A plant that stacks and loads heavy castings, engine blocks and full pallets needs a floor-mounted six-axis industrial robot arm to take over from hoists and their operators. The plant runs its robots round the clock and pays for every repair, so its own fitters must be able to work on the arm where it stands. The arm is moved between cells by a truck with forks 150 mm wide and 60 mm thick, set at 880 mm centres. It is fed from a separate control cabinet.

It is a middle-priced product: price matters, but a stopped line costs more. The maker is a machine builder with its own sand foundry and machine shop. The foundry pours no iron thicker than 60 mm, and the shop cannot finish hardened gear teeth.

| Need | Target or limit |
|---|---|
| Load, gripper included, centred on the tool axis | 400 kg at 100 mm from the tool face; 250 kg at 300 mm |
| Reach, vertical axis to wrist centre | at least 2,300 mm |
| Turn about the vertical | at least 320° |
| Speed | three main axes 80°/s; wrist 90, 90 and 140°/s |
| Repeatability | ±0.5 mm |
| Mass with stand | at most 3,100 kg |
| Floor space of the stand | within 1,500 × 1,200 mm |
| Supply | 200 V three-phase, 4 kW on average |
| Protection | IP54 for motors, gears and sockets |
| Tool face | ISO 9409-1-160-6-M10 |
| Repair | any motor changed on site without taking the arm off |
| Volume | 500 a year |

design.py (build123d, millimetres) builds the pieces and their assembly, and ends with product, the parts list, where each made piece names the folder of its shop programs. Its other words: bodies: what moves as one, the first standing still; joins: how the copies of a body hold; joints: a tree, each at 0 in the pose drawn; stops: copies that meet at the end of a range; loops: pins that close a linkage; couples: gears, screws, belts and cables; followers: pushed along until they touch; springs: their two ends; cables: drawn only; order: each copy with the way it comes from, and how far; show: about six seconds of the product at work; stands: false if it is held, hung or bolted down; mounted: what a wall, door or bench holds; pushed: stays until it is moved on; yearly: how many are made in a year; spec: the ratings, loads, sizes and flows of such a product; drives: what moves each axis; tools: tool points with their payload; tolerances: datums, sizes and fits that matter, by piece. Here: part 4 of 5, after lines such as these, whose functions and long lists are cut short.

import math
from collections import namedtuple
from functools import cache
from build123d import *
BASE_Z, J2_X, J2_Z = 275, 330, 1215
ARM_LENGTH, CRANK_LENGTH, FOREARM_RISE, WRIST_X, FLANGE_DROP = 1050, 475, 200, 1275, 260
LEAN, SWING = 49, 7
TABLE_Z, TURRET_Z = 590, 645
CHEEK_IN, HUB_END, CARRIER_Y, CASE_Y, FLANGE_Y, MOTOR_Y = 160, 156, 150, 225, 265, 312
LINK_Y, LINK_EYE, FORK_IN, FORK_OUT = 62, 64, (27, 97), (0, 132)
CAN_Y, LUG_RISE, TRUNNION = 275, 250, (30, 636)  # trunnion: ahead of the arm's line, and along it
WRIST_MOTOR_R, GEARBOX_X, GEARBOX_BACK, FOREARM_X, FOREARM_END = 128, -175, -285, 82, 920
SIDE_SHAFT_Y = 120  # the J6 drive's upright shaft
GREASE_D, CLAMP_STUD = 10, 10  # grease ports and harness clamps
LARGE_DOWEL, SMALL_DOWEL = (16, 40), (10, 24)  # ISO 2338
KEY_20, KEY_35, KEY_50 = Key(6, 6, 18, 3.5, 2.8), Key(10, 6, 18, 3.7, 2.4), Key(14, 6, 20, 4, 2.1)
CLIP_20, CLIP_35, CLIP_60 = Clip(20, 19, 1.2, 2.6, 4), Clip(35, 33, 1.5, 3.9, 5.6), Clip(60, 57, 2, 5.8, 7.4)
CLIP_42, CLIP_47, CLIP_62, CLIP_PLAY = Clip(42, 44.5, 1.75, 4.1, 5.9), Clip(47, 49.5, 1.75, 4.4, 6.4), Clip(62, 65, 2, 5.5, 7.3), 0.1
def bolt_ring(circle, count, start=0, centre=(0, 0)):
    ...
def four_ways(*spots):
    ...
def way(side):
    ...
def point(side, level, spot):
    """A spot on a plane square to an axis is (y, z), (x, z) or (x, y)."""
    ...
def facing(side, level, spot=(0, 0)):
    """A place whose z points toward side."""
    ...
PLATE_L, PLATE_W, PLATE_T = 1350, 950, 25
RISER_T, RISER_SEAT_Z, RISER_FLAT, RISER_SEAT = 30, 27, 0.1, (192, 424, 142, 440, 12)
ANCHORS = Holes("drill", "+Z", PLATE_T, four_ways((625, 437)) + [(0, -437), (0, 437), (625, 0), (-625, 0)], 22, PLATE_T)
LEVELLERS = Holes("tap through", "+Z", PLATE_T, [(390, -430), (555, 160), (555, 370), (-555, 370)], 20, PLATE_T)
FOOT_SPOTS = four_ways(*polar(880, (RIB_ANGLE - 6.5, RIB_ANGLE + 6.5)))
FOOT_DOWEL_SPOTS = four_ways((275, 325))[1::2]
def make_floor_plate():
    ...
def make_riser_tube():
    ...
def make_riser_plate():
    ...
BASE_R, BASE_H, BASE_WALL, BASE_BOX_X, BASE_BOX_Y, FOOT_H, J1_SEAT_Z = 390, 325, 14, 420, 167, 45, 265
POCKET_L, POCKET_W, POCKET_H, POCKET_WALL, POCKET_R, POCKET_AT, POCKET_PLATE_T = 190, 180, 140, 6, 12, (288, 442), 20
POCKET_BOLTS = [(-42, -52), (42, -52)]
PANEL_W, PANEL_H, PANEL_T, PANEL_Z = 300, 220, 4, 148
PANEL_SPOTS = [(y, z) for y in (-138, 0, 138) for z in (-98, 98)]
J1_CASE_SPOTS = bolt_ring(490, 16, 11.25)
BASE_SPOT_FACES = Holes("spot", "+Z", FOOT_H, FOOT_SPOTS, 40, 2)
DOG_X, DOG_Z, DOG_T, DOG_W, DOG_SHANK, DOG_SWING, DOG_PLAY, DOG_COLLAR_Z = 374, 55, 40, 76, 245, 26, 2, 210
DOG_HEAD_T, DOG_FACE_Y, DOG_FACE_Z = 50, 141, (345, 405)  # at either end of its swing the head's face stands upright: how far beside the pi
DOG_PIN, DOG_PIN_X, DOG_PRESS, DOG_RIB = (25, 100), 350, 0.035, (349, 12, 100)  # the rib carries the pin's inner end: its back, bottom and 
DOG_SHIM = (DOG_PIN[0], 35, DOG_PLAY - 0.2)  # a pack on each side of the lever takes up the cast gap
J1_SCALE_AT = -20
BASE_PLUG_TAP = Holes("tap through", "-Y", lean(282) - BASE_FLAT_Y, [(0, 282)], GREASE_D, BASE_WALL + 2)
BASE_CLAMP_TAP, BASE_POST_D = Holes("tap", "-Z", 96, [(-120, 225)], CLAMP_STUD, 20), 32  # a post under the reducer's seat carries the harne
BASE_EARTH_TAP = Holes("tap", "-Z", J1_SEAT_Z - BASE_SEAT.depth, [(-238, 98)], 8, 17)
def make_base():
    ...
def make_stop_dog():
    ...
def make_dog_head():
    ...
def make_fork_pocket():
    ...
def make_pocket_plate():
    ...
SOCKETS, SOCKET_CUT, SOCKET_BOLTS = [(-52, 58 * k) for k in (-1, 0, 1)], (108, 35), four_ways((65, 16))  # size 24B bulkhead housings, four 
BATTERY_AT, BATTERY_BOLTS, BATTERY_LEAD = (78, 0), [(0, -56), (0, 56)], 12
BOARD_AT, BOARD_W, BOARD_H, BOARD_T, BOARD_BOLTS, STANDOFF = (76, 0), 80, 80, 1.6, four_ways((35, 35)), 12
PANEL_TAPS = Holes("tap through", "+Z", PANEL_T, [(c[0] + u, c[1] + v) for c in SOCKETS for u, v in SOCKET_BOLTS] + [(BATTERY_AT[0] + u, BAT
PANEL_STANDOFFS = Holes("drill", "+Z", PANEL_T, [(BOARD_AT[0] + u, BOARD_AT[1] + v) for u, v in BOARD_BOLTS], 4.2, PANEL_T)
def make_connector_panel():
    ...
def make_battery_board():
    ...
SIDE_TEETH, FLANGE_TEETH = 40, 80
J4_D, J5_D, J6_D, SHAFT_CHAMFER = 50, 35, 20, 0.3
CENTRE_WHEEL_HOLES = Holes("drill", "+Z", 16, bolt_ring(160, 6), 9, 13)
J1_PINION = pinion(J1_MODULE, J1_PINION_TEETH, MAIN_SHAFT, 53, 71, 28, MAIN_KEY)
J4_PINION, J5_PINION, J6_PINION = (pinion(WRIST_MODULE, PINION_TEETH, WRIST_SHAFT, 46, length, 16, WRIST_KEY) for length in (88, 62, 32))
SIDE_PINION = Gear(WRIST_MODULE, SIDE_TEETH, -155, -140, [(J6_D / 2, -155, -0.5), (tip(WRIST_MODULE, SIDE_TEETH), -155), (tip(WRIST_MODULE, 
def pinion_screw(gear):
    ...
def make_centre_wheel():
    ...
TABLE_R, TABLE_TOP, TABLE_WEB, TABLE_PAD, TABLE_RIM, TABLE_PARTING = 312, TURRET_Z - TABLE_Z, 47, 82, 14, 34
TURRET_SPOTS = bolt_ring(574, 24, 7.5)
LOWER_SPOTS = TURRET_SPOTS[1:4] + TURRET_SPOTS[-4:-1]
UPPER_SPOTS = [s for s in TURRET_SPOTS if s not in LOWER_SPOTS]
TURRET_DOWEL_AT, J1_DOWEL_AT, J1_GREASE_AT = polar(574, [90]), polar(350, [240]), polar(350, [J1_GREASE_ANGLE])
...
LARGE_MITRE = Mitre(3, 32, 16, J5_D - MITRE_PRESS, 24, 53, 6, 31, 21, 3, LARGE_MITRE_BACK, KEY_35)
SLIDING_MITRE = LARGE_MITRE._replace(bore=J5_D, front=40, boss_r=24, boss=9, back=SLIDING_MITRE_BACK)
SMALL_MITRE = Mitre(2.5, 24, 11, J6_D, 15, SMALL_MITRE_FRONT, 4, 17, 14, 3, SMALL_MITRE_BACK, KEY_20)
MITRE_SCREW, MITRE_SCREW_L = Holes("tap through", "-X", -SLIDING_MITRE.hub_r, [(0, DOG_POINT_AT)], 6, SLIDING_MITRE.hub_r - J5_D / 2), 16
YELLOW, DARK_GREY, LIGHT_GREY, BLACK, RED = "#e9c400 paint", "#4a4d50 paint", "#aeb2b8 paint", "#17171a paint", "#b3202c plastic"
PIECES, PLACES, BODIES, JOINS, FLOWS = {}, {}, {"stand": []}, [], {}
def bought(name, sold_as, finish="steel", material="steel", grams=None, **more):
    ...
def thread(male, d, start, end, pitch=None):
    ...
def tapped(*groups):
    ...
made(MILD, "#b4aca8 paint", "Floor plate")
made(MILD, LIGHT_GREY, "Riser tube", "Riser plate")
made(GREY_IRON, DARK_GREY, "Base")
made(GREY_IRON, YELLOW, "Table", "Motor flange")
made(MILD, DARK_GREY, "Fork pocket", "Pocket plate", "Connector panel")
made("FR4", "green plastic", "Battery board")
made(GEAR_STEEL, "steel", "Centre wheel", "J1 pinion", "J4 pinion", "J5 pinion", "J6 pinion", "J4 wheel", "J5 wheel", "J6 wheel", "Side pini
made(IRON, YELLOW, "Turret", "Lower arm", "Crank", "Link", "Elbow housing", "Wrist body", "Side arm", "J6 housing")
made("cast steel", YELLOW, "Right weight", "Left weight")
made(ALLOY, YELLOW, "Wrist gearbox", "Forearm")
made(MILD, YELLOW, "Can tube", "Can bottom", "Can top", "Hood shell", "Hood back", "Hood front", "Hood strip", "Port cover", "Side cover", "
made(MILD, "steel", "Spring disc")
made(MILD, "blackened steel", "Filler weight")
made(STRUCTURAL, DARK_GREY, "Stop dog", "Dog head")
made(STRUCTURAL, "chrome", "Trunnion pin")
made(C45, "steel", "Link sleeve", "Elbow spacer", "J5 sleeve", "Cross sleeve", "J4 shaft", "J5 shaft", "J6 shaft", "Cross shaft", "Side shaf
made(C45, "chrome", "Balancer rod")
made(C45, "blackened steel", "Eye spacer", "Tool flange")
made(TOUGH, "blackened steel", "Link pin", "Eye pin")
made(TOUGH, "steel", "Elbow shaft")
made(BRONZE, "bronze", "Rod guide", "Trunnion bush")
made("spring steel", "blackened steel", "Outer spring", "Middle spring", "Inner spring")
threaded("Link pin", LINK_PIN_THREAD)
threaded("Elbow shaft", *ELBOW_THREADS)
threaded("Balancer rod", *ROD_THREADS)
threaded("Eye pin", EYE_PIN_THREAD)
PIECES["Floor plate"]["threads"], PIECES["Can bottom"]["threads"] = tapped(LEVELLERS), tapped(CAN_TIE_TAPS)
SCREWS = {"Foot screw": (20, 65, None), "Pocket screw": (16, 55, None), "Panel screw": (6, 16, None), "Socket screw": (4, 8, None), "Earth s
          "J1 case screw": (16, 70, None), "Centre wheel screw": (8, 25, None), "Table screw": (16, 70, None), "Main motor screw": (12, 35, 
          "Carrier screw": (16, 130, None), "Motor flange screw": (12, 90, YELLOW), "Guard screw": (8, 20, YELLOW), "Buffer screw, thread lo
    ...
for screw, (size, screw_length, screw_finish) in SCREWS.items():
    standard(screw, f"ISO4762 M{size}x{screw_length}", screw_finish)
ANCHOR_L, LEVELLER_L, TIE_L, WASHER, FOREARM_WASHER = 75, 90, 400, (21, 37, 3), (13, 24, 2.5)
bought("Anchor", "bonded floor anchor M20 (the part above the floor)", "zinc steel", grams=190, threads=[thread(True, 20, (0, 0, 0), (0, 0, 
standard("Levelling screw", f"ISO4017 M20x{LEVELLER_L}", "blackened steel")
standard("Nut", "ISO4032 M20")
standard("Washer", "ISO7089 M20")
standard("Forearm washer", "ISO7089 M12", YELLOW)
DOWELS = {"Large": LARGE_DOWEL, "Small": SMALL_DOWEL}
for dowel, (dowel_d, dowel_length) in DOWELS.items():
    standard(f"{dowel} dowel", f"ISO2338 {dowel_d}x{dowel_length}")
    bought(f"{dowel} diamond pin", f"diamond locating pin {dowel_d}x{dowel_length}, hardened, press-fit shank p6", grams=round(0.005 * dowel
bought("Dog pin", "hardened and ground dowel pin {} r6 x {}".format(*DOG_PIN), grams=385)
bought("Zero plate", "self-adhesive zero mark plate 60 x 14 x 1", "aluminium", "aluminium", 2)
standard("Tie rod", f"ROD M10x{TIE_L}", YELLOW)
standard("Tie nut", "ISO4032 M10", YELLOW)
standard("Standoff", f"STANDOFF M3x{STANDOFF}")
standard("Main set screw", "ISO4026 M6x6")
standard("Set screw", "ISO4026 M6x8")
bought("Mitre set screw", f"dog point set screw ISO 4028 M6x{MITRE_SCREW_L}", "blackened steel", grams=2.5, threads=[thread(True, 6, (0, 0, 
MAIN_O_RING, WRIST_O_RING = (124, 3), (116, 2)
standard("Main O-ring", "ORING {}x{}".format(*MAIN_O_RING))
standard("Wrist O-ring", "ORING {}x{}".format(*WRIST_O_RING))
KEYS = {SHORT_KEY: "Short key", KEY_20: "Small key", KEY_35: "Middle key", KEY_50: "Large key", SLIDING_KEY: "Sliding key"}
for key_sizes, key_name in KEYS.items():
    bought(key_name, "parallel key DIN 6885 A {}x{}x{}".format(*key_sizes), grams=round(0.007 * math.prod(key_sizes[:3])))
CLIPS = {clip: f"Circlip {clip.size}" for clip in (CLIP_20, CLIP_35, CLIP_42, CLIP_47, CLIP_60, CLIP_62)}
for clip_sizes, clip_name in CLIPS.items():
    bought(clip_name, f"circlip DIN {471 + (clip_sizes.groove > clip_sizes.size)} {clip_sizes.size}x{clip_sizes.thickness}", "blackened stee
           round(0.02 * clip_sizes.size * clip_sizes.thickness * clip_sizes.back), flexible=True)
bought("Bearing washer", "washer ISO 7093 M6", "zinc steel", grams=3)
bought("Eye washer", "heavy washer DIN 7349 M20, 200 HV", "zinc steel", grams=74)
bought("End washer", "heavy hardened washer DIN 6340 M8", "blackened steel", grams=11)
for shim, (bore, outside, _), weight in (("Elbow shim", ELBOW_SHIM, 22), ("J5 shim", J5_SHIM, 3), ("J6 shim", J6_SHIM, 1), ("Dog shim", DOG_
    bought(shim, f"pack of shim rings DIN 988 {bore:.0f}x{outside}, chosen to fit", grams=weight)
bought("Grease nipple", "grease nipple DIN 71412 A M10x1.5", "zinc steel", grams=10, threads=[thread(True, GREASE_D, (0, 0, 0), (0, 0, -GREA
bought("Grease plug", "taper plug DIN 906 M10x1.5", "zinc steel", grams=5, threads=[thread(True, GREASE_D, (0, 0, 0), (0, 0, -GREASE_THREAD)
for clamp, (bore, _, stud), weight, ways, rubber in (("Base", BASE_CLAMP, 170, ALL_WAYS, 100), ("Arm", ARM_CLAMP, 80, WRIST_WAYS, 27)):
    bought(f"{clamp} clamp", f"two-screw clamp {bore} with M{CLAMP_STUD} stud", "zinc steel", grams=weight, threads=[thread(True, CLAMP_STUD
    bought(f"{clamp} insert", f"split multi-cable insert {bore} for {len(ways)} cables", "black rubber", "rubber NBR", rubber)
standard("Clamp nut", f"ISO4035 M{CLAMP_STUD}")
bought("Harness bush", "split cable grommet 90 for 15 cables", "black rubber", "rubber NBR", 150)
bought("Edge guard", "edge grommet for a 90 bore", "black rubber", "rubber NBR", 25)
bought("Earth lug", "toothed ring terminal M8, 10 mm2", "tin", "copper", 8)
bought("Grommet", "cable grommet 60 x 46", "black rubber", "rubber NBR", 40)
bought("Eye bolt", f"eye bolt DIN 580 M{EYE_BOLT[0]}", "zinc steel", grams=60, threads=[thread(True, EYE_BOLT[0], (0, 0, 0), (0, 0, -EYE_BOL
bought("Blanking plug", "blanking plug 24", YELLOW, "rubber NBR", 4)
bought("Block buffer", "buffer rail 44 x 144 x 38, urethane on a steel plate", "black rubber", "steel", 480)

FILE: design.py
bought("Round buffer", "buffer 95 x 60 with M16 stud, urethane on a steel plate", "black rubber", "steel", 750, threads=[thread(True, 16, (0, 0, 0), (0, 0, -16))])
bought("Power socket", "bulkhead connector size 24B, keyed, six modules of 3 x 40 A and earth, 690 V", "#8d9094 paint", "aluminium", 380)
bought("Wrist socket", "bulkhead connector size 24B, keyed, three modules of 3 x 40 A, two of 8 x 16 A and earth, 400 V", "#8d9094 paint", "aluminium", 360)
bought("Signal socket", "bulkhead connector size 24B, keyed, 64 poles and earth, 250 V 10 A", "#8d9094 paint", "aluminium", 330)
bought("Battery box", "battery box with lid and leads, 4 alkaline D cells, 6 V", "black plastic", "ABS", 720)
bought("Rod end", "rod end 30, female M24x2", YELLOW, grams=1150, threads=[thread(False, 24, (0, 0, ROD_END_SHANK), (0, 0, ROD_EYE_GAP - 4), 2)])
bought("Rod end ball", "rod end 30, female M24x2", grams=390)
ELBOW_NUT, LINK_NUT, ELBOW_SEAL, LINK_SEAL = (75, 98, 13), (45, 65, 10), (90, 110, 12), (60, 80, 8)
for nut, sold, (size, _, width), (_, nut_pitch, *_), weight in (("Elbow nut", "KM15", ELBOW_NUT, ELBOW_THREADS[0], 300), ("Link nut", "KM9", LINK_NUT, LINK_PIN_THREAD, 120)):
    bought(nut, f"self-locking bearing nut {sold}", grams=weight, threads=[thread(False, size, (0, 0, 0), (0, 0, width), nut_pitch)])
bought("Elbow seal", "lip seal {}x{}x{}".format(*ELBOW_SEAL), "black rubber", "rubber NBR", 50)
bought("Link seal", "lip seal {}x{}x{}".format(*LINK_SEAL), "black rubber", "rubber NBR", 25)
bought("J4 seal", "lip seal {}x{}x{}".format(*J4_SEAL), "black rubber", "rubber FKM", 25)
bought("J1 seal", "lip seal {}x{}x{}".format(*J1_SEAL), "black rubber", "rubber FKM", 65)
bought("Bend seal", "lip seal {}x{}x{}".format(*BEND_SEAL), "black rubber", "rubber NBR", 25)
bought("Sealing cap", "sealing cap VK {}x{}".format(*SEALING_CAP), "black rubber", "rubber NBR", 20)
for size, mitre, fitting, weight in (("Large", LARGE_MITRE, "P7 with keyway", 720), ("Small", SMALL_MITRE, "H7 with keyway", 230),
                                     ("Sliding", SLIDING_MITRE, f"H7 with keyway, long hub with M6 set screw hole and {BEARING_6004[1]} bearing seat", 950)):
    bought(f"{size} mitre gear", f"hardened and ground mitre gear, module {mitre.module}, {mitre.teeth} teeth, bore {mitre.bore:.0f} {fitting}", grams=weight)
PIECES["Sliding mitre gear"]["threads"] = tapped(MITRE_SCREW)
# name: sold as, (bore, outside, width), grams
BEARINGS = {"Centre bearing": ("ball bearing 6820 2RS", (100, 125, 13), 310), "Crank bearing": ("ball bearing 6832 2RS C4", (160, 200, 20), 1250),
            "Elbow bearing": ("tapered roller bearing 32016", (80, 125, 29), 1270), "Link bearing": ("tapered roller bearing 32010", (50, 80, 20), 370),
            "J4 shaft bearing": ("ball bearing 6010 2RS", (50, 80, 16), 260), "J5 rear bearing": ("ball bearing 6907 2RS", (35, 55, 10), 80), "J5 front bearing": ("ball bearing 6007 2RS", BEARING_6007, 160),
            "J6 shaft bearing": ("ball bearing 6904 2RS", (20, 37, 9), 38), "Bend bearing": ("ball bearing 6814 2RS", (70, 90, 10), 140),
            "Cross bearing": ("angular contact ball bearing 7204 B 2RZ, universally matched", BEARING_6204, 110),
            "J6 front bearing": ("ball bearing 6004 2RS", BEARING_6004, 70), "Steady bearing": ("extra-thin ball bearing ET2520 ZZ, 20x25x4", BEARING_2520, 4),
            "Pinion lower bearing": ("ball bearing 6204", BEARING_6204, 105), "Pinion upper bearing": ("ball bearing 6004", BEARING_6004, 70)}
for bearing, (sold, _, weight) in BEARINGS.items():
    bought(f"{bearing} inner", sold, grams=round(0.4 * weight))
    bought(f"{bearing} outer", sold, grams=round(0.6 * weight))
REAR_BEARINGS = {"J4": "J4 shaft bearing", "J5": "J5 rear bearing", "J6": "J6 shaft bearing"}
MAIN_TORQUE, WRIST_TORQUE = 30, 9.5
for size, sold, weights in (("Main", f"AC servo motor 200 V 5.5 kW {MAIN_TORQUE} N m, 90 V brake 45 N m, absolute encoder, thermal protector", (22500, 9500, 3000, 1000)),
                            ("Wrist", f"AC servo motor 200 V 2.5 kW {WRIST_TORQUE} N m, 90 V brake 15 N m, absolute encoder, thermal protector", (6000, 2500, 1000, 500))):
    for motor_part, motor_finish, weight in zip(("stator", "rotor", "brake", "encoder"), (BLACK, "steel", "steel", RED), weights):
        bought(f"{size} motor {motor_part}", sold, motor_finish, grams=weight)
J1_RATIO, SHOULDER_RATIO, WRIST_RATIO, J6_RATIO, SHOULDER_RATING = 37.34, 192.4, 101, 31, 5390
# name: sold as, grams of case, carrier and input, the carrier's taps
REDUCERS = {"J1": (f"hollow cycloidal reducer 500C {J1_RATIO}:1 with main bearings and seal, 4900 N m", (52000, 90000, 12000), J1_CARRIER_TAPS),
            "Shoulder": (f"cycloidal reducer 550 {SHOULDER_RATIO}:1 with main bearings and seal, {SHOULDER_RATING} N m", (18000, 53000, 1400), None),
            "J4": (f"hollow cycloidal reducer {WRIST_RATIO}:1 with main bearings and seal, 1570 N m", (9000, 13500, 500), J4_CARRIER_TAPS),
            "J5": (f"cycloidal reducer {WRIST_RATIO}:1 with main bearings and seal, 1570 N m", (8500, 10500, 700), J5_CARRIER_TAPS),
            "J6": (f"cycloidal reducer {J6_RATIO}:1 with main bearings and seal, 980 N m", (5500, 7200, 300), J6_CARRIER_TAPS)}
for size, (sold, weights, taps) in REDUCERS.items():
    bought(f"{size} case", sold, BLACK if size in ("J4", "J5", "J6") else "steel", grams=weights[0])
    bought(f"{size} carrier", sold, "blackened steel", grams=weights[1], **({"threads": tapped(taps)} if taps else {}))
    bought(f"{size} input", sold, grams=weights[2])
PIECES["J1 input"]["threads"], PIECES["Shoulder input"]["threads"] = tapped(J1_INPUT_TAPS), tapped(INPUT_SCREW)
PIECES["J6 carrier"]["threads"] += tapped(J6_ANVIL_TAP)
PIECES["Shoulder case"]["finish"] = YELLOW


# ---------------------------------------------------------------- places, bodies and the order of assembly
def fit(name, body, *places):
    """Places copies of a piece on a body, and gives their names."""
    known = PLACES.setdefault(name, [])
    copies = [f"{name}-{len(known) + k + 1}" for k in range(len(places))]
    known += places
    BODIES.setdefault(body, []).extend(copies)
    return copies


def join(how, first, *others):
    JOINS.extend([a, b, how] for a in first for group in others for b in group)
    return first


def heading(frame, side):
    return (frame * Pos(way(side))).position - frame.position


def listed(vector):
    return [round(v, 5) + 0 for v in vector]


def put(copies, side, travel, frame=Pos()):
    return {"put": copies, "from": listed(heading(frame, side)), "travel": travel}


def put_by(copies, frame, *moves):
    return {"put": copies, "path": [listed(heading(frame, side) * length) for side, length in moves]}


def group(name, steps, side, travel, frame=Pos()):
    return [{"group": name, "steps": steps}, put([f"@{name}"], side, travel, frame)]


def spread(frame, side, level, spots):
    return [frame * facing(side, level, s) for s in spots]


def screw_on(name, body, frame, side, level, spots, travel=0):
    return put(fit(name, body, *spread(frame, side, level, spots)), side, SCREWS[name][1] + 30 + travel, frame)


def put_round(name, body, frame, side, level, spots, lift):
    """Screws and washers in a ring round a neck come in one by one, from the side."""
    return [{"put": fit(name, body, frame * facing(side, level, s)), "path": [listed(heading(frame, side) * lift), listed(point(side, 0, s).normalized() * 300)]} for s in spots]


def screw_round(name, body, frame, side, level, spots):
    return put_round(name, body, frame, side, level, spots, SCREWS[name][1] + 2)


def fit_dowels(name, body, frame, side, level, spots, into):
    """Pressed half their length into a piece; a diamond's narrow way points to the frame's axis."""
    length = DOWELS[name.split()[0]][1]
    places = [frame * Location(Plane(point(side, level, s), point(side, 0, s), way(side))) * Pos(0, 0, -length / 2) for s in spots]
    return put(join("press", fit(name, body, *places), into), side, length, frame)


def fit_bearing(name, place, inner, outer):
    """inner and outer: the ring's body, and the copy that it is pressed on or into; none for a ring that slides in."""
    return [join("press", fit(f"{name} {ring}", body, place), seat)[0] for ring, (body, seat) in (("inner", inner), ("outer", outer))]


def fit_clip(clip, body, frame, face, toward):
    """A circlip that bears on this face along the frame's z, and lies beyond it (toward 1) or before it (-1)."""
    return fit(CLIPS[clip], body, frame * Pos(0, 0, face - clip.thickness * (toward < 0)))


def fit_seal(name, body, place, into, side="+Z"):
    """Its open side, the place's z, looks at the grease; side: where it comes from."""
    return put(join("press", fit(name, body, place), into), side, 40, place)


def fit_clamp(size, body, frame, tap, run, insert_at, *moves):
    """Steps that screw a harness clamp, with its nut and insert, into a casting; run: the way that the cables pass."""
    at = frame * Location(Plane(point(tap.side, tap.level, tap.spots[0]), way(run), way(tap.side)))
    clamp = fit(f"{size} clamp", body, at)
    bench = [{"put": clamp}, put(fit("Clamp nut", body, at), "-Z", 30, at), put(join("clamp", fit(f"{size} insert", body, insert_at), clamp), "+X", 30, at)]
    return [{"group": clamp[0].lower(), "steps": bench}, put_by([f"@{clamp[0].lower()}"], frame, *moves)]


def insert_place(frame, tap, clamp, run, layer):
    """A clamp's centre: z along the cables, x across their layers."""
    return frame * Location(Plane(point(tap.side, tap.level, tap.spots[0]) + way(tap.side) * clamp[1], way(layer), way(run)))


def fit_reducer(size, place, case, carrier, drive, turn=0):
    return fit(f"{size} case", case, place) + fit(f"{size} carrier", carrier, place) + fit(f"{size} input", drive, place * Rot(0, 0, turn))


def fit_port(name, body, frame, holes, room=None, k=0):
    """A nipple or a plug."""
    port = frame * facing(holes.side, holes.level, holes.spots[k])
    if room:
        FLOWS.setdefault(room, {"of": "grease", "bar": 0.3, "bore": 2})["in" if name == "Grease nipple" else "out"] = listed((port * Pos(0, 0, -GREASE_THREAD - 1.5)).position)
    return put(fit(name, body, port), "+Z", 30, port)


def fit_ports(body, frame, inlet, outlet, room):
    return [fit_port("Grease nipple", body, frame, inlet, room), fit_port("Grease plug", body, frame, outlet, room)]


def key_on(body, frame, d, key, z):
    return fit(KEYS[key], body, frame * Pos(d / 2 - key.sunk, 0, z))


def fit_key(body, frame, d, key, z):
    return put(key_on(body, frame, d, key, z), "+X", 20, frame)


def fit_motor(size, axis, body, place, gear=None, travel=150, turn=0):
    """Steps that bolt a motor on, with its O-ring; gear: its pinion's name, sizes and set screw, and the hub's distance from the flange.
    Without one it takes a shoulder reducer's input gear."""
    m, (_, cord), depth = (MAIN_MOTOR, MAIN_O_RING, TABLE_GROOVE.depth) if size == "Main" else (WRIST_MOTOR, WRIST_O_RING, GEARBOX_GROOVES.depth)
    rotor, turned_to, place = f"{axis} rotor", place * Rot(0, 0, 180 / gear[1].teeth if gear else 0), place * Rot(0, 0, turn)
    motor = fit(f"{size} motor stator", body, place) + fit(f"{size} motor rotor", rotor, turned_to) + fit(f"{size} motor brake", body, place) + fit(f"{size} motor encoder", body, place)
    MOTORS[axis] = motor, place
    steps = [put(fit(f"{size} O-ring", body, place * Pos(0, 0, -depth / 2)), "+Z", 30, place)]
    if gear:
        name, sizes, set_screw, gap = gear
        hub, hole = turned_to * facing("-Z", -gap), pinion_screw(sizes)
    else:
        name, set_screw, hub, hole = "Shoulder input", "Main set screw", place * Pos(0, 0, -MOTOR_Y), INPUT_SCREW._replace(level=pinion_screw(J1_PINION).level)
    steps += group(f"{axis} motor", [put(motor, "+Z", 10), put(fit(name, rotor, hub), "-Z", 120, place), put(fit(set_screw, rotor, *spread(hub, hole.side, hole.level, hole.spots)), "+X", 30, hub)], "+Z", travel, place)
    return steps + [screw_on(f"{size} motor screw", body, place, "+Z", m.flange_t, bolt_ring(m.circle, 4, 45), m.frame_end)]


MOTORS, SIDES = {}, (("right", -1, "-Y"), ("left", 1, "+Y"))
STAND_AT = Rot(0, 0, -SWING)
BASE_AT, TABLE_AT, TURRET_AT = STAND_AT * Pos(0, 0, BASE_Z), Pos(0, 0, TABLE_Z), Pos(0, 0, TURRET_Z)
HARNESS_BUSH_AT = TABLE_AT * Pos(0, 0, CABLE_TUBE[-1][1])
PANEL_AT = BASE_AT * facing("-X", -BASE_BOX_X, (0, PANEL_Z))
EARTH_AT = BASE_AT * facing(BASE_EARTH_TAP.side, BASE_EARTH_TAP.level, BASE_EARTH_TAP.spots[0])
DOG_AT = BASE_AT * facing("+X", DOG_X, (0, DOG_Z))
HOUSING_AT = Pos((ARM_AT * Pos(0, 0, ARM_LENGTH)).position)
LINK_AT = SHOULDER_AT * Pos(-CRANK_LENGTH, LINK_Y, 0) * Rot(0, -LEAN, 0)
FOREARM_AT = HOUSING_AT * Pos(0, 0, FOREARM_RISE)
WRIST_AT = FOREARM_AT * Pos(WRIST_X, 0, 0)
ALONG_AT, DOWN_AT = FOREARM_AT * facing("+X", 0), WRIST_AT * facing("-Z", 0)
J5_TURN = Rot(0, 0, 180)  # the J5 shaft stands with its dog point toward the wrist's open side
BASE_INSERT_AT = insert_place(BASE_AT, BASE_CLAMP_TAP, BASE_CLAMP, "+X", "+Z")
TURRET_INSERT_AT, LEVER_INSERT_AT = insert_place(TURRET_AT, TURRET_CLAMP_TAP, ARM_CLAMP, "-Y", "+X"), insert_place(HOUSING_AT, HOUSING_HARNESS_TAP, ARM_CLAMP, "-X", "+Z")
HUB_INSERT_AT, ARM_INSERT_AT = (insert_place(ARM_AT, tap, ARM_CLAMP, "+Z", "+X") for tap in (HUB_CLAMP_TAP, ARM_CLAMP_TAP))


def stand_steps():
    plate, tube_, top = fit("Floor plate", "stand", STAND_AT), fit("Riser tube", "stand", STAND_AT * Pos(0, 0, PLATE_T)), fit("Riser plate", "stand", BASE_AT * Pos(0, 0, -RISER_SEAT_Z))
    join("weld", tube_, plate, top)
    on_plate = lambda level, holes: spread(STAND_AT, "+Z", level, holes.spots)
    casting, leaning = fit("Base", "stand", BASE_AT), DOG_AT * Rot(0, 0, 180 - DOG_SWING)
    lever, head = fit("Stop dog", "stop dog", leaning), fit("Dog head", "stop dog", leaning * Pos(0, 0, -DOG_HEAD_T))
    base = [{"put": casting}, *fit_clamp("Base", "stand", BASE_AT, BASE_CLAMP_TAP, "+X", BASE_INSERT_AT, ("-Z", 130)), put(fit("Earth lug", "stand", EARTH_AT), "-Z", 250),
            screw_on("Earth screw", "stand", EARTH_AT, "+Z", LUG_T, [(0, 0)], 220), fit_port("Grease plug", "stand", BASE_AT, BASE_PLUG_TAP)]
    steps = [{"put": plate}, put(fit("Anchor", "stand", *on_plate(ANCHOR_L, ANCHORS)), "+Z", 100),
             put(fit("Washer", "stand", *on_plate(PLATE_T, ANCHORS)), "+Z", 80), put(fit("Nut", "stand", *on_plate(PLATE_T + WASHER[2], ANCHORS)), "+Z", 80),
             put(fit("Nut", "stand", *on_plate(PLATE_T, LEVELLERS)), "+Z", 40), put(fit("Levelling screw", "stand", *on_plate(LEVELLER_L, LEVELLERS)), "+Z", 100),
             put(tube_, "+Z", 120), put(top, "+Z", 50), *(fit_dowels(name, "stand", BASE_AT, "+Z", 0, [spot], top) for name, spot in zip(("Large dowel", "Large diamond pin"), FOOT_DOWEL_SPOTS)),
             *group("base", base, "+Z", 100), screw_on("Foot screw", "stand", BASE_AT, "+Z", FOOT_H - BASE_SPOT_FACES.depth, FOOT_SPOTS, 400),
             *group("stop lever", [{"put": lever}, put(join("weld", head, lever), "-Z", 20, leaning)], "+Y", 380, leaning),
             put(fit("Dog shim", "stand", *(DOG_AT * Pos(0, 0, z) for z in (-DOG_PLAY, DOG_T + DOG_PLAY - DOG_SHIM[2]))), "+Z", 300),
             put(join("press", fit("Dog pin", "stand", DOG_AT * Pos(0, 0, DOG_PIN_X - DOG_X)), casting), "+Z", 120, DOG_AT)]
    for k, (x, y) in enumerate(four_ways(POCKET_AT)):
        at = BASE_AT * Pos(x, y, FOOT_H) * Rot(0, 0, 180 * (y < 0))
        under, pocket = fit("Pocket plate", "stand", at), fit("Fork pocket", "stand", at * Pos(0, 0, POCKET_PLATE_T))
        join("weld", pocket, under)
        steps += [*group(f"pocket {k + 1}", [{"put": under}, put(pocket, "+Z", 20)], "+Z", 320), screw_on("Pocket screw", "stand", at, "+Z", POCKET_PLATE_T + POCKET_WALL, POCKET_BOLTS, 200)]
    panel, board_at = fit("Connector panel", "stand", PANEL_AT), PANEL_AT * facing("-Z", PANEL_T - STANDOFF, BOARD_AT)
    outside = lambda spot: PANEL_AT * facing("+Z", PANEL_T, spot)
    # the standoffs are self-clinching
    wired = [{"put": panel}, put(join("press", fit("Standoff", "stand", *spread(PANEL_AT, "-Z", PANEL_T, PANEL_STANDOFFS.spots)), panel), "+Z", 20, PANEL_AT),
             put(fit("Battery board", "stand", board_at), "+Z", 20, board_at), screw_on("Board screw", "stand", board_at, "+Z", BOARD_T, BOARD_BOLTS),
             put([fit(name, "stand", outside(spot))[0] for name, spot in zip(("Power socket", "Wrist socket", "Signal socket", "Battery box"), [*SOCKETS, BATTERY_AT])], "+Z", 40, PANEL_AT),
             screw_on("Socket screw", "stand", PANEL_AT, "+Z", PANEL_T + SOCKET_EAR, PANEL_TAPS.spots, 60)]
    return steps + [*group("connector panel", wired, "+Z", 60, PANEL_AT), screw_on("Panel screw", "stand", PANEL_AT, "+Z", PANEL_T, PANEL_SPOTS, 60)]

def turret_steps():
    reducer = fit("J1 case", "stand", STAND_AT) + fit("J1 carrier", "turret", Pos()) + fit("J1 input", "J1 wheel", Pos())
    wheel_at, stop = Pos(0, 0, J1_INPUT_TOP - 3), TURRET_AT * Pos(J2_BUFFER_X, 0, LEDGE_Z)
    wheel, table, tube_, turret = fit("Centre wheel", "J1 wheel", wheel_at), fit("Table", "turret", TABLE_AT), fit("Cable tube", "turret", TABLE_AT), fit("Turret", "turret", TURRET_AT)
    in_pocket, scale_at = [TURRET_SPOTS[0], TURRET_SPOTS[-1]], TABLE_AT * Rot(0, 0, J1_SCALE_AT)
    # the tube is pressed in first, with the bare table on a ring under its seat
    bench = [{"put": table}, put(join("press", tube_, table), "+Z", 300), put(join("press", fit("Edge guard", "turret", TABLE_AT), tube_), "-Z", 30),
             *fit_ports("turret", TABLE_AT, TABLE_INLET[0], TABLE_OUTLET, "J1"), put(join("glue", fit("Zero plate", "turret", scale_at), table), "+X", 20, scale_at),
             *fit_motor("Main", "J1", "turret", TABLE_AT * facing("+Z", TABLE_PAD, J1_MOTOR_AT[0]), ("J1 pinion", J1_PINION, "Main set screw", 8)),
             fit_dowels("Large diamond pin", "turret", TURRET_AT, "+Z", 0, TURRET_DOWEL_AT, table), put(turret, "+Z", 400),
             screw_on("Turret screw", "turret", TURRET_AT, "+Z", FOOT_T, [s for s in UPPER_SPOTS if s not in in_pocket], 100), *screw_round("Turret screw", "turret", TURRET_AT, "+Z", FOOT_T, in_pocket),
             screw_on("Turret screw", "turret", TABLE_AT, "-Z", TABLE_RIM + TABLE_LOWER_SPOTS.depth, LOWER_SPOTS, 20)]
    steps = [*group("J1 reducer", [{"put": reducer}, fit_dowels("Large diamond pin", "turret", TABLE_AT, "+Z", 0, J1_DOWEL_AT, reducer[1:2])], "+Z", 220),
             screw_on("J1 case screw", "stand", STAND_AT, "+Z", J1_CASE_TOP, J1_CASE_SPOTS),
             fit_seal("J1 seal", "J1 wheel", Pos(0, 0, J1_SEAL_Z), reducer[2:]), put(wheel, "+Z", 40), screw_on("Centre wheel screw", "J1 wheel", wheel_at, "+Z", CENTRE_WHEEL_HOLES.level, CENTRE_WHEEL_HOLES.spots),
             put(fit_bearing("Centre bearing", Pos(0, 0, J1_INPUT_TOP), ("turret", []), ("J1 wheel", wheel)), "+Z", 40),
             *group("table and turret", bench, "+Z", 260),
             *({"put": fit("Table screw", "turret", TABLE_AT * Pos(x, y, TABLE_WEB - TABLE_SPOT_FACES.depth)), "path": [[0, 0, 90], [-90 - x, 0, 0], [0, -y, 0], [0, 0, 900]]} for x, y in J1_CARRIER_SPOTS),
             put(join("press", fit("Harness bush", "turret", HARNESS_BUSH_AT), tube_), "+Z", 240), *fit_clamp("Arm", "turret", TURRET_AT, TURRET_CLAMP_TAP, "-Y", TURRET_INSERT_AT, ("-X", 80), ("+Z", 600)),
             put(fit("Block buffer", "turret", stop), "+X", 100), screw_on("Buffer screw, thread lock", "turret", stop, "+Z", BUFFER_PLATE_T, BUFFER_BOLTS, 20)]
    for _, sign, side in SIDES:
        cover = fit("Port cover", "turret", port := TURRET_AT * facing(side, sign * CHEEK_OUT, HARNESS_PORT))
        steps += [put(fit("Round buffer", "turret", TURRET_AT * facing(side, sign * J1_BUFFER_Y, J1_BUFFER_AT)), side, 40), put(cover, side, 40),
                  screw_on("Cover screw", "turret", port, "+Z", PORT_COVER_T, PORT_COVER_SPOTS), put(join("press", fit("Grommet", "turret", port * Pos(0, 0, PORT_COVER_T)), cover), side, 60)]
    return steps + [put(fit("Eye bolt", "turret", *spread(TURRET_AT, "-Y", -CHEEK_OUT, TURRET_EYE_TAPS.spots)), "-Y", 30)]


def shoulder_steps():
    """Grease enters each reducer from the motor's flange, and leaves by the hub of the link that it turns."""
    arm, crank = fit("Lower arm", "lower arm", ARM_AT), fit("Crank", "crank", SHOULDER_AT)
    bearing_ = fit_bearing("Crank bearing", SHOULDER_AT * facing("+Y", CRANK_SPIGOT[1]), ("crank", crank), ("lower arm", []))
    bushes = [put(join("press", fit("Trunnion bush", "lower arm", ARM_AT * facing(side, 0, TRUNNION)), arm), side, 100) for *_, side in SIDES]
    bench = [{"put": arm}, *fit_clamp("Arm", "lower arm", ARM_AT, HUB_CLAMP_TAP, "+Z", HUB_INSERT_AT, ("+Y", 280)), *fit_clamp("Arm", "lower arm", ARM_AT, ARM_CLAMP_TAP, "+Z", ARM_INSERT_AT, ("-X", 240)),
             *bushes, *(fit_port("Grease nipple", "lower arm", ARM_AT, tap) for tap, _ in TRUNNION_PORTS),
             fit_port("Grease plug", "lower arm", ARM_AT, ARM_HUB_HOLES[0], "J2"),
             *group("crank", [{"put": crank}, put(bearing_, "-Y", 40), fit_port("Grease plug", "crank", SHOULDER_AT, CRANK_HUB_HOLES[0], "J3")], "+Y", 40 + 2 * CRANK_BLOCK_Y)]
    steps = group("arm and crank", bench, "+Z", 700)
    for (_, sign, side), axis, moved, link_at in zip(SIDES, ("J2", "J3"), ("lower arm", "crank"), (ARM_AT, SHOULDER_AT)):
        at = SHOULDER_AT * facing(side, 0) * Rot(0, 0, 180 * (sign > 0))
        carrier_at, flange_at = link_at * facing(side, 0), at * Pos(0, 0, FLANGE_Y)
        reducer = fit("Shoulder case", "turret", at) + fit("Shoulder carrier", moved, carrier_at)
        steps += [*group(f"{axis} reducer", [{"put": reducer}, fit_dowels("Large diamond pin", moved, carrier_at, "-Z", CARRIER_Y, CARRIER_DOWEL_AT, reducer[1:])], side, 180),
                  screw_on("Carrier screw", moved, carrier_at, "+Z", CARRIER_SEAT_Y, CARRIER_SPOTS, 30),
                  put(fit("Motor flange", "turret", flange_at), side, 60), screw_on("Motor flange screw", "turret", flange_at, "+Z", MOTOR_FLANGE_T - FLANGE_SPOTS.depth, FLANGE_SPOTS.spots),
                  fit_port("Grease nipple", "turret", flange_at, FLANGE_GREASE_TAPS, axis), fit_port("Grease plug", "turret", flange_at, FLANGE_GREASE_TAPS, k=1),
                  *fit_motor("Main", axis, "turret", at * Pos(0, 0, MOTOR_Y))]
    stop = SHOULDER_AT * Pos(*BUFFER_AT, CRANK_TOP)
    return steps + [put(fit("Block buffer", "crank", stop), "+Z", 50), screw_on("Buffer screw, thread lock", "crank", stop, "+Z", BUFFER_PLATE_T, BUFFER_BOLTS, 20)]


def link_steps():
    """The link with its bearings and seals, then the pin on the crank and the pin on the elbow housing."""
    link = fit("Link", "link", LINK_AT)
    bench, pinned = [{"put": link}], []
    for body, frame in (("crank", SHOULDER_AT), ("forearm", HOUSING_AT)):
        at = frame * facing("+Y", 0, PIN_AT[0])
        pin, sleeve = fit("Link pin", body, at), fit("Link sleeve", body, at)
        for _, sign, side in SIDES:
            eye = frame * facing(side, LINK_Y, PIN_AT[0])
            bench += [put(fit_bearing("Link bearing", eye * Pos(0, 0, 4), (body, []), ("link", link)), side, 40), put(join("press", fit("Link seal", "link", eye * Pos(0, 0, LINK_BEARING_Y[1] - LINK_Y)), link), side, 20)]
        pinned.append([put(pin, "+Y", 200), screw_on("Link pin screw", body, at, "+Z", LINK_PIN_HOLES[0].level - LINK_PIN_HOLES[0].depth, LINK_PIN_HOLES[0].spots),
                       put(sleeve, "-Y", 200), put(fit("Link nut", body, frame * facing("-Y", LINK_SLEEVE[0][1], PIN_AT[0])), "-Y", 160)])
    return [*group("link", bench, "+Z", 600, LINK_AT), *pinned[0]], pinned[1]


def shaft_steps(housing):
    """The three shafts go in from behind. J4's is located there, and slides in its reducer as the aluminium forearm grows 0.5 more; its wheel is pressed on against a prop at its front end.
    The other two are located at the front, and their rear bearings float. The gaps between the shafts lead from one grease room to another, and nowhere into the open."""
    seat, spots = HOUSING_BEARING_TAPS.level, HOUSING_BEARING_TAPS.spots
    steps, seat_body = [fit_seal("J4 seal", "forearm", FOREARM_AT * facing("-X", HOUSING_SEAL_SEAT.level + HOUSING_SEAL_SEAT.depth), housing)], "forearm"
    for (axis, bearing_name), sizes, wheel_x in zip(REAR_BEARINGS.items(), (J4_SHAFT, J5_SHAFT, J6_SHAFT), (J4_WHEEL_X, J5_WHEEL_X, J6_WHEEL_X)):
        body, length, turn = f"{axis} shaft", sizes.end - sizes.start, J5_TURN if axis == "J5" else Pos()
        shaft, wheel = fit(body, body, ALONG_AT * turn), fit(f"{axis} wheel", body, FOREARM_AT * facing("-X", wheel_x) * turn)
        bench = [{"put": shaft}, put(fit_bearing(bearing_name, ALONG_AT * Pos(0, 0, wheel_x), (body, shaft), (seat_body, [])), "-X", 60), fit_key(body, ALONG_AT * turn, sizes.d, *sizes.keys[0])]
        wheel_on, after = put(join("press", wheel, shaft), "-X", 60), []
        if axis == "J4":
            after = [put(fit("Bearing washer", "forearm", *spread(HOUSING_AT, "-X", seat, spots)), "-X", 40), screw_on("Bearing screw", "forearm", HOUSING_AT, "-X", seat - BEARING_WASHER[2], spots), wheel_on]
        else:
            bench.append(wheel_on)
        if axis == "J5":
            for x, side in zip(STEADY_AT, ("-X", "+X")):
                rings = fit_bearing("Steady bearing", ALONG_AT * Pos(0, 0, x), ("J6 shaft", []), (body, []))
                join("glue", rings[1:], shaft)
                bench.append(put(rings, side, STEADY_DEPTH + 20))
        steps += group(f"{axis} shaft", bench, "-X", length + 60) + after
        seat_body = body
    return steps


def end_steps(body, gear_at, come, seat=SMALL_MITRE_FRONT):
    """The washer and screw that hold a small mitre gear; come: how each gets there, once it is this far from its place."""
    return [come(fit(name, body, gear_at * facing("-Z", seat - under)), lift) for name, under, lift in (("End washer", 0, 6), ("End screw", END_WASHER[2], 22))]


def wrist_steps():
    """J5's sleeve is pressed into the body on the bench, and its bearing slides on to the shaft with them; the front shims, the keys and the two gears come in through the body's side."""
    reducer = fit_reducer("J4", ALONG_AT, "forearm", "wrist", "J4 shaft")
    sleeve_at, back, right = (WRIST_AT * facing(side, 0) for side in ("+X", "-X", "-Y"))
    body, sleeve, gear = fit("Wrist body", "wrist", WRIST_AT), fit("J5 sleeve", "wrist", sleeve_at), fit("Sliding mitre gear", "J5 shaft", back * J5_TURN)
    shim = lambda z: fit("J5 shim", "J5 shaft", back * Pos(0, 0, z))
    inside = lambda copies, lift=60: put_by(copies, WRIST_AT, ("+X", lift), ("-Y", 160))
    in_sleeve = [{"put": join("press", sleeve, body)}, put(fit_bearing("J5 front bearing", back * Pos(0, 0, J5_BEARING_AT), ("J5 shaft", []), ("wrist", sleeve)), "+X", 40), put(fit_clip(CLIP_62, "wrist", back, J5_BEARING_AT, -1), "+X", 20)]
    in_body = [{"put": body}, *group("J5 sleeve", in_sleeve, "-X", 220)]
    in_gear = [{"put": gear}, put(fit_bearing("J6 front bearing", back * Pos(0, 0, J6_BEARING_AT), ("J6 shaft", []), ("J5 shaft", gear)), "+X", 40), put(fit_clip(CLIP_42, "J5 shaft", back, J6_BEARING_AT, -1), "+X", 30)]
    steps = [put(join("press", fit("J4 seal", "forearm", ALONG_AT * Pos(0, 0, FOREARM_WALL[1] - J4_SEAL[2])), ["Forearm-1"]), "+X", 400), fit_key("J4 shaft", ALONG_AT, J4_D, *J4_SHAFT.keys[1]),
             *group("J4 reducer", [{"put": reducer}, fit_dowels("Small diamond pin", "wrist", WRIST_AT, "+X", J4_CARRIER_X, [J4_DOWEL_AT], reducer[1:2])], "+X", 420),
             screw_on("J4 case screw", "forearm", FOREARM_AT, "+X", J4_CASE_X, FOREARM_BOLT_HOLES.spots, 40),
             put(fit_clip(CLIP_35, "J5 shaft", back, J5_CLIP_AT, 1), "+X", 100), put(shim(J5_CLIP_AT - J5_SHIM[2]), "+X", 100), put(fit_clip(CLIP_20, "J6 shaft", back, J6_CLIP_AT, 1), "+X", 60),
             *group("wrist body", in_body, "+X", 280), *screw_round("Wrist body screw", "wrist", WRIST_AT, "+X", BODY_FLANGE, J4_CARRIER_SPOTS),
             fit_port("Grease nipple", "forearm", FOREARM_AT, FOREARM_INLET[0], "J4"), fit_port("Grease plug", "wrist", WRIST_AT, BODY_OUTLET[0], "J4"),
             inside(shim(SLIDING_MITRE_BACK), 80), put_by(key_on("J5 shaft", ALONG_AT * J5_TURN, J5_D, *J5_SHAFT.keys[1]), WRIST_AT, ("+Y", 5), ("+X", 80), ("-Y", 160)),
             {"group": "J5 gear", "steps": in_gear}, inside(["@J5 gear"]),
             put(fit("Mitre set screw", "J5 shaft", back * facing("+X", J5_D / 2 + MITRE_SCREW_L - DOG_POINT[1] + 0.25, MITRE_SCREW.spots[0])), "-Y", 120),
             inside(fit("J6 shim", "J6 shaft", back * Pos(0, 0, SMALL_MITRE_BACK))), put_by(key_on("J6 shaft", ALONG_AT, J6_D, *J6_SHAFT.keys[1]), WRIST_AT, ("-Y", 4), ("+X", 30), ("-Y", 160)),
             inside(fit("Small mitre gear", "J6 shaft", back)), inside(fit("J6 shim", "J6 shaft", back * Pos(0, 0, J6_END))), *end_steps("J6 shaft", back, inside, J6_END)]
    half_pitch = 180 / LARGE_MITRE.teeth
    reducer, drive_at = fit_reducer("J5", right, "wrist", "hand", "J5 input", half_pitch), right * Rot(0, 0, half_pitch)
    bench = [{"put": reducer}, put_by(key_on("J5 input", drive_at, J5_D, KEY_35, LARGE_MITRE_KEY), drive_at, ("+X", 6), ("-Z", 40)), put(join("press", fit("Large mitre gear", "J5 input", drive_at), reducer[2:]), "+Y", 60),
             fit_dowels("Small diamond pin", "hand", WRIST_AT, "-Y", J5_CARRIER_Y, [J5_DOWEL_AT], reducer[1:2])]
    return steps + [*group("J5 reducer", bench, "-Y", 140), screw_on("J5 case screw", "wrist", WRIST_AT, "-Y", -J5_CASE_SEAT, BODY_CASE_TAPS.spots, 20), fit_port("Grease plug", "wrist", WRIST_AT, BODY_GREASE_TAP, "J5")]


def cross_steps(left):
    """On the bench: each gear is set by its own pack of shims, and its screw clamps them against the pair of bearings."""
    cross_at, body = left * Rot(0, 0, 180 / SMALL_MITRE.teeth), "cross shaft"
    sleeve, shaft = fit("Cross sleeve", "hand", left), fit("Cross shaft", body, cross_at)
    steps = [{"put": sleeve}, *(put(fit_bearing("Cross bearing", left * Pos(0, 0, y), (body, shaft), ("hand", sleeve)), "+Y", 50) for y in (J6_BEARING_AT, SIDE_SHAFT_Y / 2)),
             put(fit_clip(CLIP_47, "hand", left, SIDE_SHAFT_Y - J6_BEARING_AT, 1), "+Y", 30), put(shaft, "+Y", 80)]
    for gear_at in (cross_at, cross_at * facing("-Z", SIDE_SHAFT_Y)):
        come = lambda copies, lift=10: put(copies, "-Z", 30 + lift, gear_at)
        steps += [come(fit("J6 shim", body, gear_at * Pos(0, 0, SMALL_MITRE_BACK))), put_by(key_on(body, gear_at, J6_D, KEY_20, SMALL_MITRE_KEY), gear_at, ("+X", 4), ("-Z", 40)),
                  come(fit("Small mitre gear", body, gear_at)), *end_steps(body, gear_at, come)]
    return steps


def side_shaft_steps(housing):
    """The lower bearing is pressed in by its outer ring. All else slides: in by the side window or the gear room, and the shaft up through it."""
    upright, body = WRIST_AT * Pos(0, SIDE_SHAFT_Y, 0), "side pinion"
    gear_at, lift_to = upright * facing("-Z", 0), lambda z: upright * Pos(0, 0, z)
    by_window = lambda copies, lift=1: put_by(copies, WRIST_AT, ("+Z", lift), ("+Y", 90))
    shaft = [{"put": fit("Side shaft", body, upright)}, fit_key(body, upright, J6_D, *SIDE_KEYWAYS[0])]
    return [put(fit_bearing("Pinion lower bearing", lift_to(SIDE_LOWER_Z), (body, []), ("hand", housing)), "-Z", 60), put(fit_clip(CLIP_47, "hand", upright, SIDE_LOWER_Z, -1), "-Z", 50),
            put_by(fit("Side spacer", body, upright), WRIST_AT, ("+Z", 20), ("+Y", 4), ("+Z", 50), ("+Y", 90)), by_window(fit_bearing("Pinion upper bearing", lift_to(SIDE_UPPER_Z), (body, []), ("hand", [])), 14),
            by_window(fit("Side ring", body, lift_to(-J6_BEARING_AT - SIDE_RING_H))), by_window(fit("J6 shim", body, lift_to(-J6_BEARING_AT))), put(fit("Small mitre gear", body, gear_at), "+Y", 90),
            put(fit("Side ring", body, lift_to(SIDE_PINION.z1)), "-Z", 50), put_by(fit("Side pinion", body, upright), WRIST_AT, ("-Y", SIDE_SHAFT_Y), ("-Z", 50)), *group("side shaft", shaft, "-Z", 160),
            by_window(key_on(body, upright, J6_D, KEY_20, -SMALL_MITRE_KEY), 28), *end_steps(body, gear_at, by_window), fit_port("Grease plug", "hand", WRIST_AT, HAND_KEY_TAP),
            fit_seal("Sealing cap", "hand", lift_to(HAND_BOTTOM), housing, "-Z")]


def hand_steps():
    housing, left, body = fit("J6 housing", "hand", WRIST_AT), WRIST_AT * facing("+Y", 0), ["Wrist body-1"]
    half_pitch = 180 / FLANGE_TEETH
    reducer, drive_at = fit_reducer("J6", DOWN_AT, "hand", "flange", "J6 input", half_pitch), DOWN_AT * Rot(0, 0, half_pitch)
    last_stage = [{"put": reducer}, fit_dowels("Small diamond pin", "flange", DOWN_AT, "+Z", J6_CARRIER_END, TOOL_DOWEL.spots, reducer[1:2]),
                  fit_key("J6 input", drive_at, J6_D, KEY_20, FLANGE_WHEEL_KEY), put(join("press", fit("Flange wheel", "J6 input", drive_at * facing("-Z", FLANGE_WHEEL_AT)), reducer[2:]), "+Z", 40),
                  fit_port("Grease plug", "flange", DOWN_AT, J6_ANVIL_TAP)]
    side_arm, tool_at, cover_at = fit("Side arm", "hand", WRIST_AT), WRIST_AT * Pos(0, 0, -FLANGE_DROP), WRIST_AT * facing("+Y", HAND_LEFT)
    return [put(fit_bearing("Bend bearing", left * Pos(0, 0, BODY_LEFT - BODY_BEARING_SEAT.depth), ("hand", []), ("wrist", body)), "+Y", 30), fit_seal("Bend seal", "wrist", WRIST_AT * facing("-Y", BODY_LEFT), body, "-Z"),
            *group("side arm", [{"put": side_arm}, fit_dowels("Small dowel", "hand", WRIST_AT, "+Y", SIDE_IN, SIDE_DOWEL_SPOTS, side_arm)], "-Y", 60), screw_on("Side arm screw", "hand", WRIST_AT, "-Y", SIDE_OUT + SIDE_SPOTS.depth, J5_CARRIER_SPOTS),
            fit_port("Grease nipple", "hand", WRIST_AT, SIDE_GREASE_TAP, "J5"),
            put_by(housing, WRIST_AT, ("+Y", 13), ("-Z", 220)), *group("cross shaft", cross_steps(left), "+Y", 160), screw_on("Side foot screw", "hand", WRIST_AT, "-Y", SIDE_OUT + SIDE_SPOTS.depth, SIDE_FOOT_SPOTS),
            screw_on("Wrist cover screw", "hand", left, "+Z", CROSS_SLEEVE_HOLES.level, CROSS_SLEEVE_HOLES.spots, 80), *side_shaft_steps(housing), *fit_ports("hand", WRIST_AT, *HAND_GREASE_TAPS, "hand"),
            put(fit("Side cover", "hand", cover_at), "+Y", 20), screw_on("Wrist cover screw", "hand", cover_at, "+Z", COVER_T, SIDE_COVER_SPOTS),
            *group("J6 reducer", last_stage, "-Z", 60), screw_on("J6 case screw", "hand", DOWN_AT, "+Z", J6_CASE_SEAT, J6_CASE_HOLES, 40),
            put(fit("Tool flange", "flange", tool_at), "-Z", 80), screw_on("Tool flange screw", "flange", tool_at, "-Z", TOOL_SPOTS.depth, TOOL_SPOTS.spots)]


def upper_arm_steps():
    housing, seat = fit("Elbow housing", "forearm", HOUSING_AT), FOREARM_X + FOREARM_FLANGE_T
    steps = [{"put": housing}, fit_dowels("Small diamond pin", "forearm", FOREARM_AT, "+X", FOREARM_X, [FOREARM_DOWEL_AT], housing), put(fit("Forearm", "forearm", FOREARM_AT), "+X", 40),
             *put_round("Forearm washer", "forearm", FOREARM_AT, "+X", seat, FOREARM_BOLT_HOLES.spots, 5), *screw_round("Forearm screw", "forearm", FOREARM_AT, "+X", seat + FOREARM_WASHER[2], FOREARM_BOLT_HOLES.spots),
             *shaft_steps(housing), put(fit("Wrist gearbox", "forearm", FOREARM_AT), "-X", 120), screw_on("Gearbox screw", "forearm", FOREARM_AT, "-X", GEARBOX_BACK + GEARBOX_ACCESS.depth, GEARBOX_SPOTS, GEARBOX_ACCESS.depth),
             *fit_ports("forearm", FOREARM_AT, *GEARBOX_GREASE_TAPS, "gearbox"), *wrist_steps(), *hand_steps(),
             put(fit("Hood front", "forearm", FOREARM_AT * facing("-X", GEARBOX_BACK)), "-X", 20), screw_on("Hood plate screw", "forearm", FOREARM_AT, "-X", GEARBOX_BACK - HOOD_FRONT_T, HOOD_SPOTS)]
    for axis, sizes, spot in zip(("J4", "J5", "J6"), (J4_PINION, J5_PINION, J6_PINION), WRIST_MOTOR_SPOTS):
        steps += fit_motor("Wrist", axis, "forearm", FOREARM_AT * facing("-X", GEARBOX_BACK, spot), (f"{axis} pinion", sizes, "Set screw", 6), turn=-45)
    return group("upper arm", steps, "+Z", 400)


def elbow_steps():
    shaft = fit("Elbow shaft", "forearm", HOUSING_AT * facing("+Y", 0))
    steps = [put(shaft, "+Y", 440)]
    for *_, side in SIDES:
        at = HOUSING_AT * facing(side, 0)
        steps += [put(fit("Elbow shim", "forearm", at * Pos(0, 0, ELBOW_BOSS_Y)), side, 80), put(fit("Elbow spacer", "forearm", at), side, 80),
                  put(join("press", fit("Elbow seal", "lower arm", at * Pos(0, 0, ELBOW_BEARING_Y[0] - ELBOW_SEAL[2])), ["Lower arm-1"]), side, 80),
                  put(fit_bearing("Elbow bearing", at * Pos(0, 0, ELBOW_BEARING_Y[0]), ("forearm", []), ("lower arm", ["Lower arm-1"])), side, 60),
                  put(fit("Elbow nut", "forearm", at * Pos(0, 0, ELBOW_BEARING_Y[1])), side, 40), put(fit("Elbow cap", "lower arm", cap_at := at * Pos(0, 0, EAR_OUT)), side, 20),
                  screw_on("Elbow cap screw", "lower arm", cap_at, "+Z", ELBOW_CAP_HOLES[0].level - ELBOW_CAP_HOLES[0].depth, ELBOW_CAP_HOLES[0].spots)]
    return steps


SPRING_SIZES = ("Inner", "Middle", "Outer")


def can_frame(sign):
    return Location(Plane(PIVOT + (0, sign * CAN_Y, 0), Vector(0, -sign, 0).cross(CAN_WAY), CAN_WAY))

def balancer_steps(hand, sign, side):
    at, can, rod_body, eye_at = can_frame(sign), f"{hand} can", f"{hand} rod", Pos(EYE) * facing(side, 0)
    lift, floor, roof = (lambda z: at * Pos(0, 0, z)), CAN_FLOOR + CAN_RECESS - CAN_PLATE_T, CAN_ROOF - CAN_RECESS + CAN_PLATE_T
    tube_, pin = fit("Can tube", can, at), fit("Trunnion pin", can, at * facing("+Y", 0))
    ties = lambda level: spread(at, "+Z", level, TIE_SPOTS)
    bench = [{"put": fit("Can bottom", can, lift(floor))}, put(fit("Rod guide", can, lift(CAN_FLOOR)), "+Z", 30, at), screw_on("Guide screw", can, at, "-Z", floor, CAN_GUIDE_HOLES.spots),
             put(fit("Balancer rod", rod_body, lift(ROD_EYE_GAP - CAN_REACH)), "+Z", 360, at),
             put([fit(f"{size} spring", can, lift(CAN_FLOOR))[0] for size in SPRING_SIZES], "+Z", 300, at),
             put(fit("Spring disc", rod_body, lift(DISC_Z)), "+Z", 60, at), put(fit("Nut", rod_body, lift(DISC_Z + 14)), "+Z", 60, at),
             *group(f"{hand} tube", [{"put": tube_}, put(join("weld", pin, tube_), "+Y", 30, at)], "+Z", 320, at), put(join("press", fit("Blanking plug", can, *spread(at, "-Y", -CAN_D / 2, CAN_PLUG_HOLE.spots)), tube_), "-Y", 20, at),
             put(fit("Can top", can, at * facing("-Z", roof)), "+Z", 20, at), put(fit("Tie rod", can, *ties(floor + 1 + TIE_L)), "+Z", TIE_L + 10, at), put(fit("Tie nut", can, *ties(roof)), "+Z", 30, at),
             put(fit("Rod end", rod_body, lift(-CAN_REACH)) + fit("Rod end ball", "turret", eye_at * Pos(0, 0, CAN_Y)), "-Z", 60, at)]
    inward = "+Y" if sign < 0 else "-Y"
    clip = join("snap", fit(CLIPS[CLIP_60], can, at * facing("+Y", TRUNNION_GROOVE[1] + 0.05)), pin)
    washer, nut_ = (fit(name, "turret", Pos(EYE) * facing(inward, sign * y)) for name, y in (("Eye washer", LUG_FLOOR), ("Nut", LUG_FLOOR - EYE_WASHER[2])))
    return [put(fit("Eye spacer", "turret", eye_at), side, 30), *group(f"{hand} balancer", bench, side, 160), put_by(clip, ARM_AT, (inward, 10), ("+Z", 560)),
            put(fit("Eye pin", "turret", eye_at), side, 140), put_by(washer, Pos(), (inward, 60), ("+Z", 100)), put_by(nut_, Pos(), (inward, 60), ("+Z", 100))]


def last_steps():
    steps = [*fit_clamp("Arm", "forearm", HOUSING_AT, HOUSING_HARNESS_TAP, "-X", LEVER_INSERT_AT, ("-Y", 200)),
             put(fit("Harness guard", "forearm", HOUSING_AT), "-Y", 200), screw_on("Guard screw", "forearm", HOUSING_AT, "-Y", BRACKET_Y - GUARD_T, BRACKET_SPOTS, 150)]
    for (hand, sign, side) in SIDES:
        at = SHOULDER_AT * facing(side, sign * WEIGHT_Y) * Rot(0, 0, 180 * (sign > 0))
        counterbore, (floor, count) = weight_holes(-sign)[0], FILLERS[side]
        steps += [put(fit("Filler weight", "crank", SHOULDER_AT * facing("-Y", floor + sign * k * FILLER_T + FILLER_T * (sign > 0))), side, 260) for k in range(count)]
        steps.append(screw_on(f"{hand.title()} filler screw", "crank", SHOULDER_AT, side, floor + sign * count * FILLER_T, FILLER_SPOTS))
        steps += [put(fit(f"{hand.title()} weight", "crank", at), side, 60), screw_on("Weight screw", "crank", at, "+Z", WEIGHT_T - counterbore.depth, counterbore.spots, 30)]
    shell, back = fit("Hood shell", "forearm", FOREARM_AT * Pos(GEARBOX_BACK, 0, 0)), fit("Hood back", "forearm", FOREARM_AT * facing("+X", GEARBOX_BACK - HOOD_L) * Rot(0, 0, 180))
    strips = fit("Hood strip", "forearm", *spread(FOREARM_AT, "-X", GEARBOX_BACK - HOOD_FRONT_T, [(sign * STRIP_AT[0], STRIP_AT[1]) for sign in (-1, 1)]))
    join("weld", shell, strips, back)
    return steps + [*group("hood", [{"put": shell}, put(strips, "+X", 20), put(back, "-X", 20)], "+Z", 380), screw_on("Cover screw", "forearm", FOREARM_AT, "+X", GEARBOX_BACK, STRIP_SPOTS)]


ORDER = [*stand_steps(), *turret_steps(), *shoulder_steps()]
LINK_TO_CRANK, LINK_TO_ELBOW = link_steps()
ORDER += [*LINK_TO_CRANK, *balancer_steps(*SIDES[0]), *balancer_steps(*SIDES[1]), *upper_arm_steps(), *elbow_steps(), *LINK_TO_ELBOW, *last_steps()]

if __name__ == "__main__":
    assembly = Compound(children=[
        PLACES["Floor plate"][0] * make_floor_plate(),  # Floor plate-1
        PLACES["Riser tube"][0] * make_riser_tube(),  # Riser tube-1
        PLACES["Riser plate"][0] * make_riser_plate(),  # Riser plate-1
        PLACES["Base"][0] * make_base(),  # Base-1
        PLACES["Base clamp"][0] * make_clamp(*BASE_CLAMP),  # Base clamp-1
        PLACES["Base insert"][0] * make_base_insert(),  # Base insert-1
        *[at * make_nut(CLAMP_STUD, CLAMP_NUT) for at in PLACES["Clamp nut"]],  # Clamp nut
        PLACES["Earth lug"][0] * make_earth_lug(),  # Earth lug-1
        PLACES["Earth screw"][0] * make_cap_screw(*SCREWS["Earth screw"][:2]),  # Earth screw-1
        PLACES["Stop dog"][0] * make_stop_dog(),  # Stop dog-1
        PLACES["Dog head"][0] * make_dog_head(),  # Dog head-1
        PLACES["Dog pin"][0] * make_dowel(DOG_PIN[0] + DOG_PRESS, DOG_PIN[1]),  # Dog pin-1
        *[at * make_ring(*DOG_SHIM) for at in PLACES["Dog shim"]],  # Dog shim
        PLACES["Large dowel"][0] * make_dowel(*LARGE_DOWEL),  # Large dowel-1
        *[at * make_diamond_pin(*LARGE_DOWEL) for at in PLACES["Large diamond pin"]],  # Large diamond pin
        *[at * make_diamond_pin(*SMALL_DOWEL) for at in PLACES["Small diamond pin"]],  # Small diamond pin
        *[at * make_dowel(*SMALL_DOWEL) for at in PLACES["Small dowel"]],  # Small dowel
        *[at * make_stud(20, ANCHOR_L) for at in PLACES["Anchor"]],  # Anchor
        *[at * make_ring(*WASHER) for at in PLACES["Washer"]],  # Washer
        *[at * make_nut(20) for at in PLACES["Nut"]],  # Nut
        *[at * make_hex_bolt(20, LEVELLER_L) for at in PLACES["Levelling screw"]],  # Levelling screw
        *[at * make_cap_screw(*SCREWS["Foot screw"][:2]) for at in PLACES["Foot screw"]],  # Foot screw
        *[at * make_pocket_plate() for at in PLACES["Pocket plate"]],  # Pocket plate
        *[at * make_fork_pocket() for at in PLACES["Fork pocket"]],  # Fork pocket
        *[at * make_cap_screw(*SCREWS["Pocket screw"][:2]) for at in PLACES["Pocket screw"]],  # Pocket screw
        PLACES["Connector panel"][0] * make_connector_panel(),  # Connector panel-1
        *[at * make_ring(3, PANEL_STANDOFFS.d, STANDOFF) for at in PLACES["Standoff"]],  # Standoff
        PLACES["Battery board"][0] * make_battery_board(),  # Battery board-1
        *[at * make_cap_screw(*SCREWS["Board screw"][:2]) for at in PLACES["Board screw"]],  # Board screw
        PLACES["Power socket"][0] * make_socket(),  # Power socket-1
        PLACES["Wrist socket"][0] * make_socket(),  # Wrist socket-1
        PLACES["Signal socket"][0] * make_socket(),  # Signal socket-1
        PLACES["Battery box"][0] * make_battery_box(),  # Battery box-1
        *[at * make_cap_screw(*SCREWS["Socket screw"][:2]) for at in PLACES["Socket screw"]],  # Socket screw
        *[at * make_cap_screw(*SCREWS["Panel screw"][:2]) for at in PLACES["Panel screw"]],  # Panel screw
        PLACES["J1 case"][0] * make_j1_case(),  # J1 case-1
        PLACES["J1 carrier"][0] * make_j1_carrier(),  # J1 carrier-1
        PLACES["J1 input"][0] * make_j1_input(),  # J1 input-1
        PLACES["J1 seal"][0] * make_lip_seal(*J1_SEAL),  # J1 seal-1
        PLACES["Centre wheel"][0] * make_centre_wheel(),  # Centre wheel-1
        PLACES["Table"][0] * make_table(),  # Table-1
        PLACES["Cable tube"][0] * make_cable_tube(),  # Cable tube-1
        PLACES["Edge guard"][0] * make_edge_guard(),  # Edge guard-1
        PLACES["Zero plate"][0] * make_scale_plate(),  # Zero plate-1
        *[at * make_cap_screw(*SCREWS["J1 case screw"][:2]) for at in PLACES["J1 case screw"]],  # J1 case screw
        *[at * make_cap_screw(*SCREWS["Centre wheel screw"][:2]) for at in PLACES["Centre wheel screw"]],  # Centre wheel screw
        PLACES["Centre bearing inner"][0] * make_inner_ring(*BEARINGS["Centre bearing"][1]),  # Centre bearing inner-1
        PLACES["Centre bearing outer"][0] * make_outer_ring(*BEARINGS["Centre bearing"][1]),  # Centre bearing outer-1
        *[at * make_cap_screw(*SCREWS["Table screw"][:2]) for at in PLACES["Table screw"]],  # Table screw
